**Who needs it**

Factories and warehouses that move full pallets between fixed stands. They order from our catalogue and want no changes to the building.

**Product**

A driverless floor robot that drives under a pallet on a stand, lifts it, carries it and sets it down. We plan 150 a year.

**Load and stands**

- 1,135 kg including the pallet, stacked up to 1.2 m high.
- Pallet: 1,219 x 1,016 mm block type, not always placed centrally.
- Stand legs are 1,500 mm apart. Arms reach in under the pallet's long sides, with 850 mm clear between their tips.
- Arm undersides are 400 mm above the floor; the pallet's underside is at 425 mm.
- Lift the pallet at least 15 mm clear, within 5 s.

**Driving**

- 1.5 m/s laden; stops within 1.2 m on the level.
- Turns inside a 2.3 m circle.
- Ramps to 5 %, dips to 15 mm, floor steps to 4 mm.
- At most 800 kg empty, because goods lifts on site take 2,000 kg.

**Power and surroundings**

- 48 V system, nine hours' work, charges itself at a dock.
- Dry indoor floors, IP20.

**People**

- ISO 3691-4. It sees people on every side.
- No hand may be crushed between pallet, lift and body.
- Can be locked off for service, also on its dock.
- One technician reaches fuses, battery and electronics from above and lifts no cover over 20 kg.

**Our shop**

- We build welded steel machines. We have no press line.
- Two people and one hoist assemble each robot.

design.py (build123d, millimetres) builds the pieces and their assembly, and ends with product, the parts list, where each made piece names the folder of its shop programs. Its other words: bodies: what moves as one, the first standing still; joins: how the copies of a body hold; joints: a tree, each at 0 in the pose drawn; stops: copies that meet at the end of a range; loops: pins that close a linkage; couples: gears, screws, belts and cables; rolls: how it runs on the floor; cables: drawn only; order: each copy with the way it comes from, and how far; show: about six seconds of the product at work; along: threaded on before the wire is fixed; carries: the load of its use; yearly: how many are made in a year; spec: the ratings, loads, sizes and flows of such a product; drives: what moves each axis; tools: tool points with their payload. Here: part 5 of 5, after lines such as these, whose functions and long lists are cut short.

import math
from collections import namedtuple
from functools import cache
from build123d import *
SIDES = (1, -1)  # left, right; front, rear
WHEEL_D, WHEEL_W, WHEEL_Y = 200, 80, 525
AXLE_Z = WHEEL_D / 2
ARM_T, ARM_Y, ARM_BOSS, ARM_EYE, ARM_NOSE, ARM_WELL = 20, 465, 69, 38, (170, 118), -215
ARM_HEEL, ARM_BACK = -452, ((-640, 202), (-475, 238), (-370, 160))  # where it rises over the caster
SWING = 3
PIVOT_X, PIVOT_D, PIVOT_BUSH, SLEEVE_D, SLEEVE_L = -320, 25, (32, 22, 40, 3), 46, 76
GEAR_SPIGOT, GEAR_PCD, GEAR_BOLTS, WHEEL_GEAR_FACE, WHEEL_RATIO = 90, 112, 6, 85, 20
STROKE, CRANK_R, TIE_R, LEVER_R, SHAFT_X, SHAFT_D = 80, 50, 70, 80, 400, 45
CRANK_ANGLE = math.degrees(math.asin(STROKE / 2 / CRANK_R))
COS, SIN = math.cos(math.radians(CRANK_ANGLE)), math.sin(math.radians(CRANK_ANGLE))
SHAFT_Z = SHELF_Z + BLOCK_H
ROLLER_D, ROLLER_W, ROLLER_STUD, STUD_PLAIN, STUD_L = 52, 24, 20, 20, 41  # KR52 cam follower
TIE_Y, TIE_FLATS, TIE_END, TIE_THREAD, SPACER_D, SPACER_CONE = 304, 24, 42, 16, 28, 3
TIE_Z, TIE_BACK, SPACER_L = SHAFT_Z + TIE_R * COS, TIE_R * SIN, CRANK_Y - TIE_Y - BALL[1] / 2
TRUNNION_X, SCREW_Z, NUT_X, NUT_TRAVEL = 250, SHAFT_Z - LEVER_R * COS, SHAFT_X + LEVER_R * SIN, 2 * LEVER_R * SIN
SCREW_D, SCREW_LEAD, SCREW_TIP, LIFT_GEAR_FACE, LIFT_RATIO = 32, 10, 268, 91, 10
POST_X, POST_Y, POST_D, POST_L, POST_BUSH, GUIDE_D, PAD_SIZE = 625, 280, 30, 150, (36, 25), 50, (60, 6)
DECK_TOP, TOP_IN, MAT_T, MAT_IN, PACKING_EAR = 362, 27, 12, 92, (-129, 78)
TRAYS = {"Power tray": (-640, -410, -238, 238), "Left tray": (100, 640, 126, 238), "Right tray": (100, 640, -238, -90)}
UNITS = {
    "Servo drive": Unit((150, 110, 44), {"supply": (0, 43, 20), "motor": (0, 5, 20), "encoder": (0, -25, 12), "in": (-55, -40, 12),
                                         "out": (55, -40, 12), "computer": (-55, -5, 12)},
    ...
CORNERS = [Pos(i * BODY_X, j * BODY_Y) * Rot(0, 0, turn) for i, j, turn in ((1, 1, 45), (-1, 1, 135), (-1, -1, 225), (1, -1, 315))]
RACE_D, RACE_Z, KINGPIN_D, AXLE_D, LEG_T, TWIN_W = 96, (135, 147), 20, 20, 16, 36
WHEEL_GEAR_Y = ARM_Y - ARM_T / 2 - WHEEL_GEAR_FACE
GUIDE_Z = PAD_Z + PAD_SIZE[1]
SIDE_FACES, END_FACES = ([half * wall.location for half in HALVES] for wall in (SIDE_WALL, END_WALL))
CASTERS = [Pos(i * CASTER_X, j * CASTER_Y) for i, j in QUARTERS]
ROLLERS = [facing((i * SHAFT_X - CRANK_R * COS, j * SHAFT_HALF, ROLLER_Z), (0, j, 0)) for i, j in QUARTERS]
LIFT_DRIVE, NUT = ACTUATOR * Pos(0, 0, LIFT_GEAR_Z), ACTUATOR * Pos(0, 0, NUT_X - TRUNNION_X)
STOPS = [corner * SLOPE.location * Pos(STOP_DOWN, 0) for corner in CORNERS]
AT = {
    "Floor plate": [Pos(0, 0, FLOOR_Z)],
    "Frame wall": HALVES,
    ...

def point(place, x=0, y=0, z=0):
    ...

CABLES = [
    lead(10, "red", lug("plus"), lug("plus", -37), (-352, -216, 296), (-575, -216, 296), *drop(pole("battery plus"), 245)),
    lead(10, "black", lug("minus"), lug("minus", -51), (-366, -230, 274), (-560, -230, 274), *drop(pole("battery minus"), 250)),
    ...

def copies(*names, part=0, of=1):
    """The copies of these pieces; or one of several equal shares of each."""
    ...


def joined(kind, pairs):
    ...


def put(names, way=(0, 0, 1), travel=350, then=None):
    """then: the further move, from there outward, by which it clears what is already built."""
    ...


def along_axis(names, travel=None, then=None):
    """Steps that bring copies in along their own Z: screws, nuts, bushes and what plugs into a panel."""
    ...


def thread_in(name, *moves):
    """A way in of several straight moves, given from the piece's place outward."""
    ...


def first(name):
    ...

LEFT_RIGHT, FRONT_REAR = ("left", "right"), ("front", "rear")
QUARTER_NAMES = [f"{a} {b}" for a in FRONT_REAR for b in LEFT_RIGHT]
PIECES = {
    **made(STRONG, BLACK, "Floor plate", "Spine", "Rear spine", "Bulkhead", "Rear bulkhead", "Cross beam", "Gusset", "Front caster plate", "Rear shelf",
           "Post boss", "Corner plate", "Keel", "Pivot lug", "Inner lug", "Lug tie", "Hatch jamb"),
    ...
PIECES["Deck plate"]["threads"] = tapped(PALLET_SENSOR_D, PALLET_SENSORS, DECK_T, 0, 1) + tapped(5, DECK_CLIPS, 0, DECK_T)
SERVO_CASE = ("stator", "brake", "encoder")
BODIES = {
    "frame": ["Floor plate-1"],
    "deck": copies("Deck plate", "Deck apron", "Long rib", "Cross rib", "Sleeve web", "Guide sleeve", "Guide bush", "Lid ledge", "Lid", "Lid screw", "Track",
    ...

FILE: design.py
JOINTS = [
    {"name": "lift", "type": "slide", "on": "frame", "moves": "deck", "at": [POST_X, POST_Y, GUIDE_Z + POST_BUSH[1] / 2], "axis": [0, 0, 1], "range": [0, STROKE]},
    *[{"name": f"{end} shaft", "type": "hinge", "on": "frame", "moves": f"{end} shaft", "at": [s * SHAFT_X, 0, SHAFT_Z], "axis": [0, 1, 0],
       "range": [0, 2 * CRANK_ANGLE]}
      for end, s in zip(FRONT_REAR, SIDES)],
    {"name": "trunnion", "type": "hinge", "on": "frame", "moves": "actuator", "at": [TRUNNION_X, 0, SCREW_Z], "axis": [0, 1, 0], "range": [0, 13]},
    {"name": "nut travel", "type": "slide", "on": "actuator", "moves": "nut", "at": [NUT_X, 0, SCREW_Z], "axis": [-1, 0, 0], "range": [0, NUT_TRAVEL]},
    {"name": "ball screw", "type": "hinge", "on": "actuator", "moves": "screw", "at": [TRUNNION_X, 0, SCREW_Z], "axis": [1, 0, 0]},
    {"name": "lift rotor", "type": "hinge", "on": "actuator", "moves": "lift rotor", "at": list(LIFT_DRIVE.position), "axis": [1, 0, 0]},
]
LOOPS = [{"between": ["nut", "front shaft"], "at": [NUT_X, 0, SCREW_Z], "axis": [0, 1, 0]}]
COUPLES = [
    {"follows": "ball screw", "drive": "nut travel", "ratio": 360 / SCREW_LEAD, "between": ["Ball screw-1", "Ball nut-1"], "unit": True},
    {"follows": "lift rotor", "drive": "ball screw", "ratio": LIFT_RATIO, "between": ["Lift gearbox input-1", "Lift gearbox output-1"], "unit": True},
]
# The lift's hard stops; in use the inductive end switches slow it, and the encoder halts it a millimetre short of the upper one.
STOPS_AT = [{"joint": "lift", "at": 0, "between": ["Guide sleeve-1", "Rest pad-1"]}, {"joint": "lift", "at": STROKE, "between": ["Nut block-1", "Bearing cap-1"]}]
for k, (side, s) in enumerate(zip(LEFT_RIGHT, SIDES)):
    BODIES[f"{side} arm"] = copies("Swing arm", "Pivot sleeve", "Pivot bush", "Caster pad", "Wheel gearbox case", "Gearbox bolt", "Wheel motor bolt",
                                   *[f"Wheel motor {p}" for p in SERVO_CASE], part=k, of=2) + copies("Caster top", "Caster bolt", part=k + 2, of=4)
    BODIES[f"{side} wheel"] = copies("Wheel gearbox output", "Wheel hub", "Tyre band", "Tyre", "Tyre ring", "Tyre screw", "Hub bolt", part=k, of=2)
    BODIES[f"{side} rotor"] = copies("Wheel motor rotor", "Wheel gearbox input", part=k, of=2)
    BODIES[f"{side} tie rod"] = copies("Tie rod", "Rod end", "Tie rod nut", part=k, of=2)
    JOINTS += [
        {"name": f"{side} suspension", "type": "hinge", "on": "frame", "moves": f"{side} arm", "at": [PIVOT_X, s * ARM_Y, AXLE_Z], "axis": [0, -1, 0],
         "range": [-SWING, SWING]},
        {"name": f"{side} wheel", "type": "hinge", "on": f"{side} arm", "moves": f"{side} wheel", "at": [0, s * WHEEL_Y, AXLE_Z], "axis": [0, 1, 0]},
        {"name": f"{side} rotor", "type": "hinge", "on": f"{side} arm", "moves": f"{side} rotor", "at": [0, s * WHEEL_GEAR_Y, AXLE_Z], "axis": [0, 1, 0]},
        {"name": f"{side} tie rod", "type": "hinge", "on": "front shaft", "moves": f"{side} tie rod", "at": [SHAFT_X - TIE_BACK, s * TIE_Y, TIE_Z],
         "axis": [0, 1, 0], "range": [-2 * CRANK_ANGLE, 0]}]
    LOOPS.append({"between": [f"{side} tie rod", "rear shaft"], "at": [-SHAFT_X - TIE_BACK, s * TIE_Y, TIE_Z], "axis": [0, 1, 0]})
    COUPLES.append({"follows": f"{side} rotor", "drive": f"{side} wheel", "ratio": WHEEL_RATIO, "unit": True,
                    "between": [f"Wheel gearbox input-{k + 1}", f"Wheel gearbox output-{k + 1}"]})
    STOPS_AT += [{"joint": f"{side} suspension", "at": end * SWING, "between": [f"Swing arm-{k + 1}", f"Buffer-{k + 2 + end}"]} for end in SIDES]
for k, quarter in enumerate(QUARTER_NAMES):
    BODIES |= {f"{quarter} fork": [f"Caster fork-{k + 1}"], f"{quarter} caster": [f"Caster wheels-{k + 1}"], f"{quarter} roller": [f"Roller-{k + 1}"]}
    roller = list(point(ROLLERS[k], 0, 0, 1 + ROLLER_W / 2))
    JOINTS += [
        {"name": f"{quarter} swivel", "type": "hinge", "on": ("frame", "frame", "left arm", "right arm")[k], "moves": f"{quarter} fork",
         "at": list(point(CASTERS[k], 0, 0, RACE_Z[1])), "axis": [0, 0, 1]},
        {"name": f"{quarter} caster", "type": "hinge", "on": f"{quarter} fork", "moves": f"{quarter} caster", "at": list(AT["Caster wheels"][k].position),
         "axis": [0, 1, 0]},
        {"name": f"{quarter} roller", "type": "hinge", "on": f"{FRONT_REAR[k // 2]} shaft", "moves": f"{quarter} roller", "at": roller, "axis": [0, 1, 0]}]
    LOOPS.append({"between": ["deck", f"{quarter} roller"], "type": "slot", "at": roller, "axis": [0, 1, 0], "along": [1, 0, 0]})

SHELVES, BULKHEAD_NAMES, SPINES = copies("Front caster plate", "Rear shelf"), copies("Bulkhead", "Rear bulkhead"), copies("Spine", "Rear spine")
REAR_WALL, FRONT_WALL = copies("Frame wall")  # the first also runs along the right side, the second along the left
SIDE_WALLS, END_WALLS = [FRONT_WALL, REAR_WALL], [FRONT_WALL, FRONT_WALL, REAR_WALL, REAR_WALL]
PODS, PAN_NAMES = ["Scanner pod-1", "Plain pod-1", "Scanner pod-2", "Plain pod-2"], copies("Recess pan", "Rear pan")
CORNER_WALLS = [FRONT_WALL, REAR_WALL, REAR_WALL, FRONT_WALL]
JOINS = [  # the welds are MIG fillets; the seams of wall and apron are butt welds, ground flush
    *joined("weld", [(name, "Floor plate-1") for name in SPINES + BULKHEAD_NAMES + copies("Frame wall", "Keel", "Pivot lug", "Inner lug", "Cross beam", "Gusset")]),
    *joined("weld", [*zip(SHELVES, BULKHEAD_NAMES), *zip(SHELVES, SPINES), *zip(SHELVES, END_WALLS[:2] + copies("Gusset")[2:]), *zip(SHELVES, copies("Post boss"))]),
    *joined("weld", [copies("Frame wall"), *zip(SPINES, END_WALLS), *zip(BULKHEAD_NAMES, SIDE_WALLS * 2), *zip(BULKHEAD_NAMES, SPINES), *zip(copies("Keel"), END_WALLS),
                     *zip(copies("Corner plate"), CORNER_WALLS), *[(jamb, f"Frame wall-{k // 2 + 1}") for k, jamb in enumerate(copies("Hatch jamb"))]]),
    *joined("weld", [*zip(copies("Pivot lug", "Inner lug"), copies("Rear bulkhead") * 2), *zip(copies("Gusset"), copies("Pivot lug")), *zip(copies("Gusset"), SIDE_WALLS),
                     *[(name, "Cross beam-1") for name in copies("Inner lug", "Rear spine", "Keel")]]),
    *joined("weld", zip(copies("Lug tie") * 4, copies("Pivot lug", "Inner lug", "Rear bulkhead") + ["Floor plate-1"] * 2)),
    *joined("weld", [(name, "Deck plate-1") for name in copies("Deck apron", "Long rib", "Cross rib", "Sleeve web", "Guide sleeve", "Lid ledge")]),
    *joined("weld", [copies("Deck apron"), *zip(copies("Sleeve web") * 2, copies("Guide sleeve") + copies("Long rib") * 2),
                     *[(cross, long) for cross in copies("Cross rib") for long in copies("Long rib")], *zip(copies("Cross rib")[::-2], copies("Lid ledge"))]),
    *joined("weld", zip(copies("Pivot sleeve", "Caster pad"), copies("Swing arm") * 2)),
    *joined("press", [*zip(copies("Tyre band"), copies("Wheel hub")), *zip(copies("Guide bush"), copies("Guide sleeve")),
                      *zip(copies("Pin bush"), copies("Keel", "Lever")), *zip(copies("Grommet", "Guide liner"), copies("Side rim", "End rim", "Cable guide")),
                      *zip(copies("Slot liner"), BULKHEAD_NAMES + CORNER_WALLS),
                      *[(dowel, f"Track-{k // 2 + 1}") for k, dowel in enumerate(copies("Track dowel"))],
                      *[(bush, f"Pivot sleeve-{k // 2 + 1}") for k, bush in enumerate(copies("Pivot bush"))],
                      *[(standoff, f"Side cover-{k // 4 + 1}") for k, standoff in enumerate(copies("Standoff"))]]),
    *joined("rests", [("Mat-1", name) for name in copies("Deck plate", "Lid")]),
    *joined("glue", [*zip(copies("Mat packing", "Deck seal"), ["Top plate-1"] * 3), *zip(copies("Side mat", "Safety mat"), copies("Safety mat", "Mat packing")),
                     *zip(copies("Safety mat") * 3, copies("Side rail")[::-1] + copies("End rail") + copies("End rail")[::-1]),
                     *zip(copies("Rest pad"), copies("Post boss")), *zip(copies("Strap lining"), copies("Battery strap")),
                     *zip(copies("Side diffuser", "End diffuser", "Side LED tape", "End LED tape"), copies("Side rim", "End rim") * 2),
                     *zip(copies("Long reflector", "Short reflector"), copies("Side cover") * 2),
                     *[(strip, f"End cover-{k // 2 + 1}") for k, strip in enumerate(copies("End reflector"))],
                     *[(window, PODS[k // 2]) for k, window in enumerate(copies("Sensor window"))],
                     *zip(copies("Green lens", "Blue lens", "Charge bar"), copies("Control panel") * 3)]),
    *joined("solder", [(key, f"Panel board-{k // 2 % 2 + 1}") for k, key in enumerate(copies("Round key", "Square key"))]),
]

FORWARD, BACK, DOWNWARD, LIFTED = (1, 0, 0), (-1, 0, 0), (0, 0, -1), (0, 0, 350)


def group(name, steps, way=(0, 0, 1), travel=350):
    return [{"group": name, "steps": steps}, put("@" + name, way, travel)]


def drive_unit_order(k):
    def mine(*names):
        return copies(*names, part=k, of=2)

    out, inward, name = (0, SIDES[k], 0), (0, -SIDES[k], 0), f"{LEFT_RIGHT[k]} drive unit"
    tail_first = {"at": [ARM_BACK[0][0], SIDES[k] * ARM_Y, RACE_Z[1]], "axis": [0, -1, 0], "angle": 30}  # under the corner plate, and over the pier
    return [
        {"group": name, "steps": [
            first(mine("Swing arm")), put(mine("Pivot sleeve"), out, 60), put(mine("Caster pad"), DOWNWARD, 140), *along_axis(mine("Pivot bush"), 30),
            put(mine(*[f"Wheel gearbox {p}" for p in ("case", "input", "output")]), inward, 100), *along_axis(mine("Gearbox bolt")),
            put(mine(*[f"Wheel motor {p}" for p in (*SERVO_CASE, "rotor")]), inward, 50), *along_axis(mine("Wheel motor bolt")),
            *group(f"{LEFT_RIGHT[k]} wheel", [first(mine("Wheel hub")), put(mine("Tyre band", "Tyre"), out, 90), put(mine("Tyre ring"), out, 20),
                                              *along_axis(mine("Tyre screw"))], out, 70), *along_axis(mine("Hub bolt"))]},
        {**thread_in("@" + name, (0, 0, 110), (80, 0, 0), LIFTED), "turn": tail_first}, put(mine("Pivot shim"), travel=280),
        *along_axis(mine("Pivot pin"), 300, LIFTED), put(mine("Keeper"), BACK, 70), *along_axis(mine("Keeper screw")),
        put(mine("Bridge"), travel=180), *along_axis(mine("Bridge bolt"))]


def shaft_order(k):
    """Each roller's nut is torqued with the bare crank in a vise, and stays on when the deck comes off."""
    steps = [first(f"Lift shaft-{k + 1}")]
    if k == 0:
        steps += [put(copies("Lever key"), (-SIN, 0, COS), 15), put("Lever-1", (0, 1, 0)), put("Lever-2", (0, -1, 0)),
                  *along_axis(copies("Lever screw")), *along_axis(copies("Pin bush", part=1, of=2), 20)]
    for j, s in enumerate(SIDES):
        def mine(*names):
            return copies(*names, part=2 * k + j, of=4)

        out, quarter = (0, s, 0), QUARTER_NAMES[2 * k + j]
        steps += [put(mine("Pillow block", "Pillow block ring"), out, 130), put(mine("Key"), out, 30),
                  *group(f"{quarter} crank", [first(mine("Crank")), put(mine("Roller stud", "Roller"), out, 50), *along_axis(mine("Roller nut"), 25)], out, 30),
                  *along_axis(mine("Set screw", "Ring screw"), 60),
                  *group(f"{quarter} track", [first(mine("Track")), *along_axis(mine("Track dowel"), 20)], out, 30)]
    return [*group(f"{FRONT_REAR[k]} shaft", steps, travel=220), *along_axis(copies("Pillow block washer", "Pillow block bolt", part=k, of=2), 55)]


ACTUATOR_ORDER = [
    *group("actuator", [
        first(copies("Ball screw", "Ball nut")), put("Nut block-1", BACK, 300), *along_axis(copies("Nut screw")), put("Bearing cap-1", BACK, 120),
        put(["Bearing outer-2", "Bearing inner-2"], BACK, 70), put(["Bearing outer-1", "Bearing inner-1"], BACK, 60), put("Lock nut-1", BACK, 45),
        put("Screw housing-1", BACK, 70),
        *[put(name, FORWARD, 90, [0, 2 * p.position.Y, 2 * (p.position.Z - SCREW_Z)]) for name, p in zip(copies("Cap screw"), AT["Cap screw"])],
        put("Coupling-1", BACK, 75),
        put(copies(*[f"Lift gearbox {p}" for p in ("case", "input", "output")]), BACK, 45),
        *[put(name, FORWARD, 125, [0, p.position.Y, p.position.Z - SCREW_Z]) for name, p in zip(copies("Housing bolt"), AT["Housing bolt"])],
        put(copies(*[f"Lift motor {p}" for p in (*SERVO_CASE, "rotor")]), BACK, 45), *along_axis(copies("Lift motor bolt"))], travel=220),
    *along_axis(copies("Trunnion screw", part=0, of=2), 50)]


def pan_order(k):
    def mine(*names):
        return copies(*names, part=k, of=2)

    out, inward = (SIDES[k], 0, 0), (-SIDES[k], 0, 0)
    middle = [put("Speaker-1", out, 50)] if k == 0 else [
        put("Charging block-1", out, 50), put(copies("Charging contact"), out, 40), put(copies("Contact stem"), inward, 20),
        *along_axis(copies("Cable lug", "Contact bolt"), 32), put("Dock sensor-1", inward, 25), *along_axis(copies("Dock sensor nut"), 30),
        put(copies("Disconnector", "Disconnector handle"), inward, 50), *along_axis(copies("Disconnector screw"), 50),
        put("Service inlet-1", out, 80), put("Panel nut-7", inward, 45)]
    return [*group(f"{FRONT_REAR[k]} recess", [
        first(PAN_NAMES[k]), *middle, *along_axis(mine("Block screw")), put(mine("Fan"), inward, 30), *along_axis(mine("Fan screw")),
        put(mine("Rotary switch", "Switch handle"), out, 80), put(f"Panel nut-{k + 1}", inward, 45)], travel=250), *along_axis(mine("Pan screw"), 80, LIFTED),
        put(mine("Antenna"), out, 65), put(mine("Antenna nut"), inward, 14)]


def pod_order(k):
    def mine(*names):
        return copies(*names, part=k, of=4)

    out, normal = Plane(CORNERS[k]).x_dir, Plane(STOPS[k]).z_dir
    steps = []
    if k % 2 == 0:
        steps += [*group(f"scanner {k // 2 + 1}", [first(f"Scanner bracket-{k // 2 + 1}"), put(f"Scanner-{k // 2 + 1}", DOWNWARD, 30),
                                                   *along_axis(copies("Scanner screw", part=k // 2, of=2))], out, 60),
                  *along_axis(copies("Shelf screw", part=k // 2, of=2))]
    for n in (2 * k, 2 * k + 1):
        steps += group(f"camera {n + 1}", [first(f"Camera bracket-{n + 1}"), *along_axis([f"Depth camera-{n + 1}"], 30),
                                           *along_axis(copies("Camera screw", part=n, of=8))], out, 140)
    return [*steps, *along_axis(mine("Bracket screw")),
            *group(f"pod {k + 1}", [first(PODS[k]), *along_axis(mine("Sensor window"), 10),
                                    *group(f"stop plate {k + 1}", [first(mine("Pod plate")), put(mine("Stop body", "Stop button"), normal, 60),
                                                                   put(f"Panel nut-{k + 3}", -normal, 55)], normal, 60),
                                    *along_axis(mine("Pod plate screw", "Pod plate nut"), 14)], out, 200),
            *along_axis(mine("Pod screw"))]


def cover_order(k):
    def mine(*names):
        return copies(*names, part=k, of=2)

    side, end = Plane(SIDE_FACES[k]).z_dir, Plane(END_FACES[k]).z_dir
    return [
        put(mine("Wheel hatch"), side, 20), *along_axis(mine("Hatch screw")),
        put(mine("Side LED tape"), side, 20), put(mine("Side diffuser"), side, 20), put(mine("End LED tape"), end, 20), put(mine("End diffuser"), end, 20),
        *group(f"side cover {k + 1}", [
            first(mine("Side cover")), put(mine("Standoff"), side, 15),
            *group(f"panel board {k + 1}", [first(mine("Panel board")), put(mine("Round key", "Square key"), side, 15)], -side, 20),
            *along_axis(copies("Panel screw", part=k, of=4)), put(mine("Control panel"), side, 15), *along_axis(copies("Panel screw", part=k + 2, of=4)),
            put(mine("Green lens", "Blue lens", "Charge bar", "Long reflector", "Short reflector"), side, 15)], side, 30),
        put(mine("End cover"), end, 20), put(mine("End reflector"), end, 15)]


DECK_ORDER = group("deck", [
    first("Deck plate-1"), put(copies("Guide sleeve", "Lid ledge"), DOWNWARD, 60), put(copies("Cross rib", "Sleeve web"), DOWNWARD, 60),
    put(copies("Long rib"), DOWNWARD, 60), put("Deck apron-1", DOWNWARD, 110), put("Deck apron-2", DOWNWARD, 110),
    put(copies("Guide bush", "Pallet sensor"), DOWNWARD, 70), *along_axis(copies("Sensor nut"), 45),
    *along_axis(copies("Cable clip", "Clip screw", part=0, of=2), 20)], travel=220)

# Each rocker rests on its two buffers while it is pinned, and its shims are chosen to suit the welded fork.
# Service: the mat rolls back off two lids, at any height of the deck; under them lie fuses, battery, boards, drives, the brakes' hand releases and the
# grease nipples. The deck comes off after its eight track bolts, which a straight driver reaches through the wall's windows.
# A wheel comes out through its hatch, a caster from below with a toe jack in the skirt's notch, and covers, panels and pods from outside.
ORDER = [
    first("Floor plate-1"), put(copies("Keel") + SPINES), put(copies("Pivot lug", "Inner lug")), put(copies("Lug tie")), put(BULKHEAD_NAMES + ["Cross beam-1"]),
    put(REAR_WALL), put(FRONT_WALL), put(copies("Gusset", "Hatch jamb")), put(SHELVES), put(copies("Post boss", "Corner plate")),
    *along_axis(copies("Pin bush", part=0, of=2), 20), put(copies("Guide post"), travel=180), *along_axis(copies("Post bolt"), 180), put(copies("Rest pad"), travel=180),
    *along_axis(copies("Pod hub", "Hub screw"), 100, LIFTED), *along_axis(copies("Buffer"), 320), *drive_unit_order(0), *drive_unit_order(1),
    *[put(copies("Caster top", "Caster fork", "Caster wheels", part=k, of=4), DOWNWARD, 150) for k in range(4)], *along_axis(copies("Caster bolt")),
    put(copies(*TRAYS), travel=320), *along_axis(copies("Tray screw", "Board spacer"), 310), put("Power board-1", travel=310), *along_axis(copies("Board screw"), 310),
    *pan_order(0), *pan_order(1), put(copies(*UNITS), travel=320), *along_axis(copies("Unit screw"), 310),
    put(copies("Side rim", "End rim"), travel=60), *along_axis(copies("Rim screw")), *along_axis(copies("Grommet"), 10),
    put(copies("Cable guide")), *along_axis(copies("Foot screw")[4:-2], 310), *along_axis(copies("Guide liner", "Slot liner"), 20),
    *ACTUATOR_ORDER, *shaft_order(0), *shaft_order(1), *along_axis(copies("Trunnion screw", part=1, of=2), 50),
    {"group": "end switches", "steps": [first("Switch bracket-1"), *along_axis(copies("End switch nut", part=0, of=2), 10), *along_axis(copies("End switch"), 40),
                                        *along_axis(copies("End switch nut", part=1, of=2), 30)]},
    thread_in("@end switches", (0, 0, 4), (185, 0, 0), LIFTED), *along_axis(copies("Foot screw")[-2:], 310),
    *[step for k in range(2) for step in group(f"{LEFT_RIGHT[k]} tie rod", [
        first(f"Tie rod-{k + 1}"), *along_axis(copies("Tie rod nut", part=k, of=2), 15), put([f"Rod end-{2 * k + 1}", f"Rod end ball-{k + 1}"], FORWARD, 40),
        put([f"Rod end-{2 * k + 2}", f"Rod end ball-{k + 3}"], BACK, 40)], travel=120)],
    put(copies("Tie spacer"), travel=120), *along_axis(copies("Tie bolt")), *along_axis(copies("Cable clip", "Clip screw", part=1, of=2), 180),
    *[step for k in range(4) for step in pod_order(k)],
    *DECK_ORDER, *along_axis(copies("Track bolt")),
    put("Battery-1"), *[step for k in (1, 2) for step in group(f"strap {k}", [first(f"Battery strap-{k}"), put(f"Strap lining-{k}", DOWNWARD, 260)])],
    *along_axis(copies("Foot screw")[:4], 340), put(copies("Lid"), travel=40),
    *group("top", [first("Top plate-1"), put("Deck seal-1", DOWNWARD, 20)], travel=40), *along_axis(copies("Lid screw", "Top screw")),
    put(copies("Mat packing", "Side rail", "End rail"), travel=40), *along_axis(copies("Rail screw")),
    put(copies("Mat", "Safety mat"), travel=40), put(copies("Side mat"), travel=40),
    *cover_order(0), *cover_order(1), put("Number plate-1", FORWARD, 15), *along_axis(copies("Cover screw", "Cover bolt", "Plate screw"), 22),
    put("Pallet-1", travel=60),
]

product = {
    "name": "Pallet-carrying autonomous mobile robot",
    "yearly": 150,
    "pieces": PIECES, "bodies": BODIES, "joins": JOINS, "joints": JOINTS, "stops": STOPS_AT, "loops": LOOPS, "couples": COUPLES,
    "rolls": {"along": [1, 0, 0], "wheels": [[f"{side} wheel", f"Tyre-{k + 1}"] for k, side in enumerate(LEFT_RIGHT)]
              + [[f"{quarter} caster", f"Caster wheels-{k + 1}"] for k, quarter in enumerate(QUARTER_NAMES)]},
    # The lift motor turns the screw, which swings the shafts; its force and mean speed are given at the deck
    "drives": [*[{"joint": f"{side} wheel", "by": [f"Wheel motor stator-{k + 1}", f"Wheel motor rotor-{k + 1}"],
                  "rated": 90, "peak": 240, "speed": 860, "brake": True} for k, side in enumerate(LEFT_RIGHT)],
               {"joint": "lift", "by": ["Lift motor stator-1", "Lift motor rotor-1"], "rated": 16000, "peak": 20000, "speed": 31, "brake": True}],
    "tools": [{"on": "Mat-1", "at": [0, 0, DECK_TOP + MAT_T], "payload_kg": 1135}],
    "carries": [{"on": ["Mat-1"], "newtons": 11130}],
    "cables": CABLES,
    "order": ORDER,
    "show": [{"light": True, "move": {"roll": 900}, "seconds": 1.8}, {"move": {"lift": STROKE}, "seconds": 1.6},
             {"move": {"roll": 1800}, "seconds": 1.6}, {"move": {"lift": 0}, "seconds": 1.4}],
    "spec": {"size": [1670, 1320, None], "grams": 699000, "volts": 48, "run_hours": 9, "ip": 20},
}
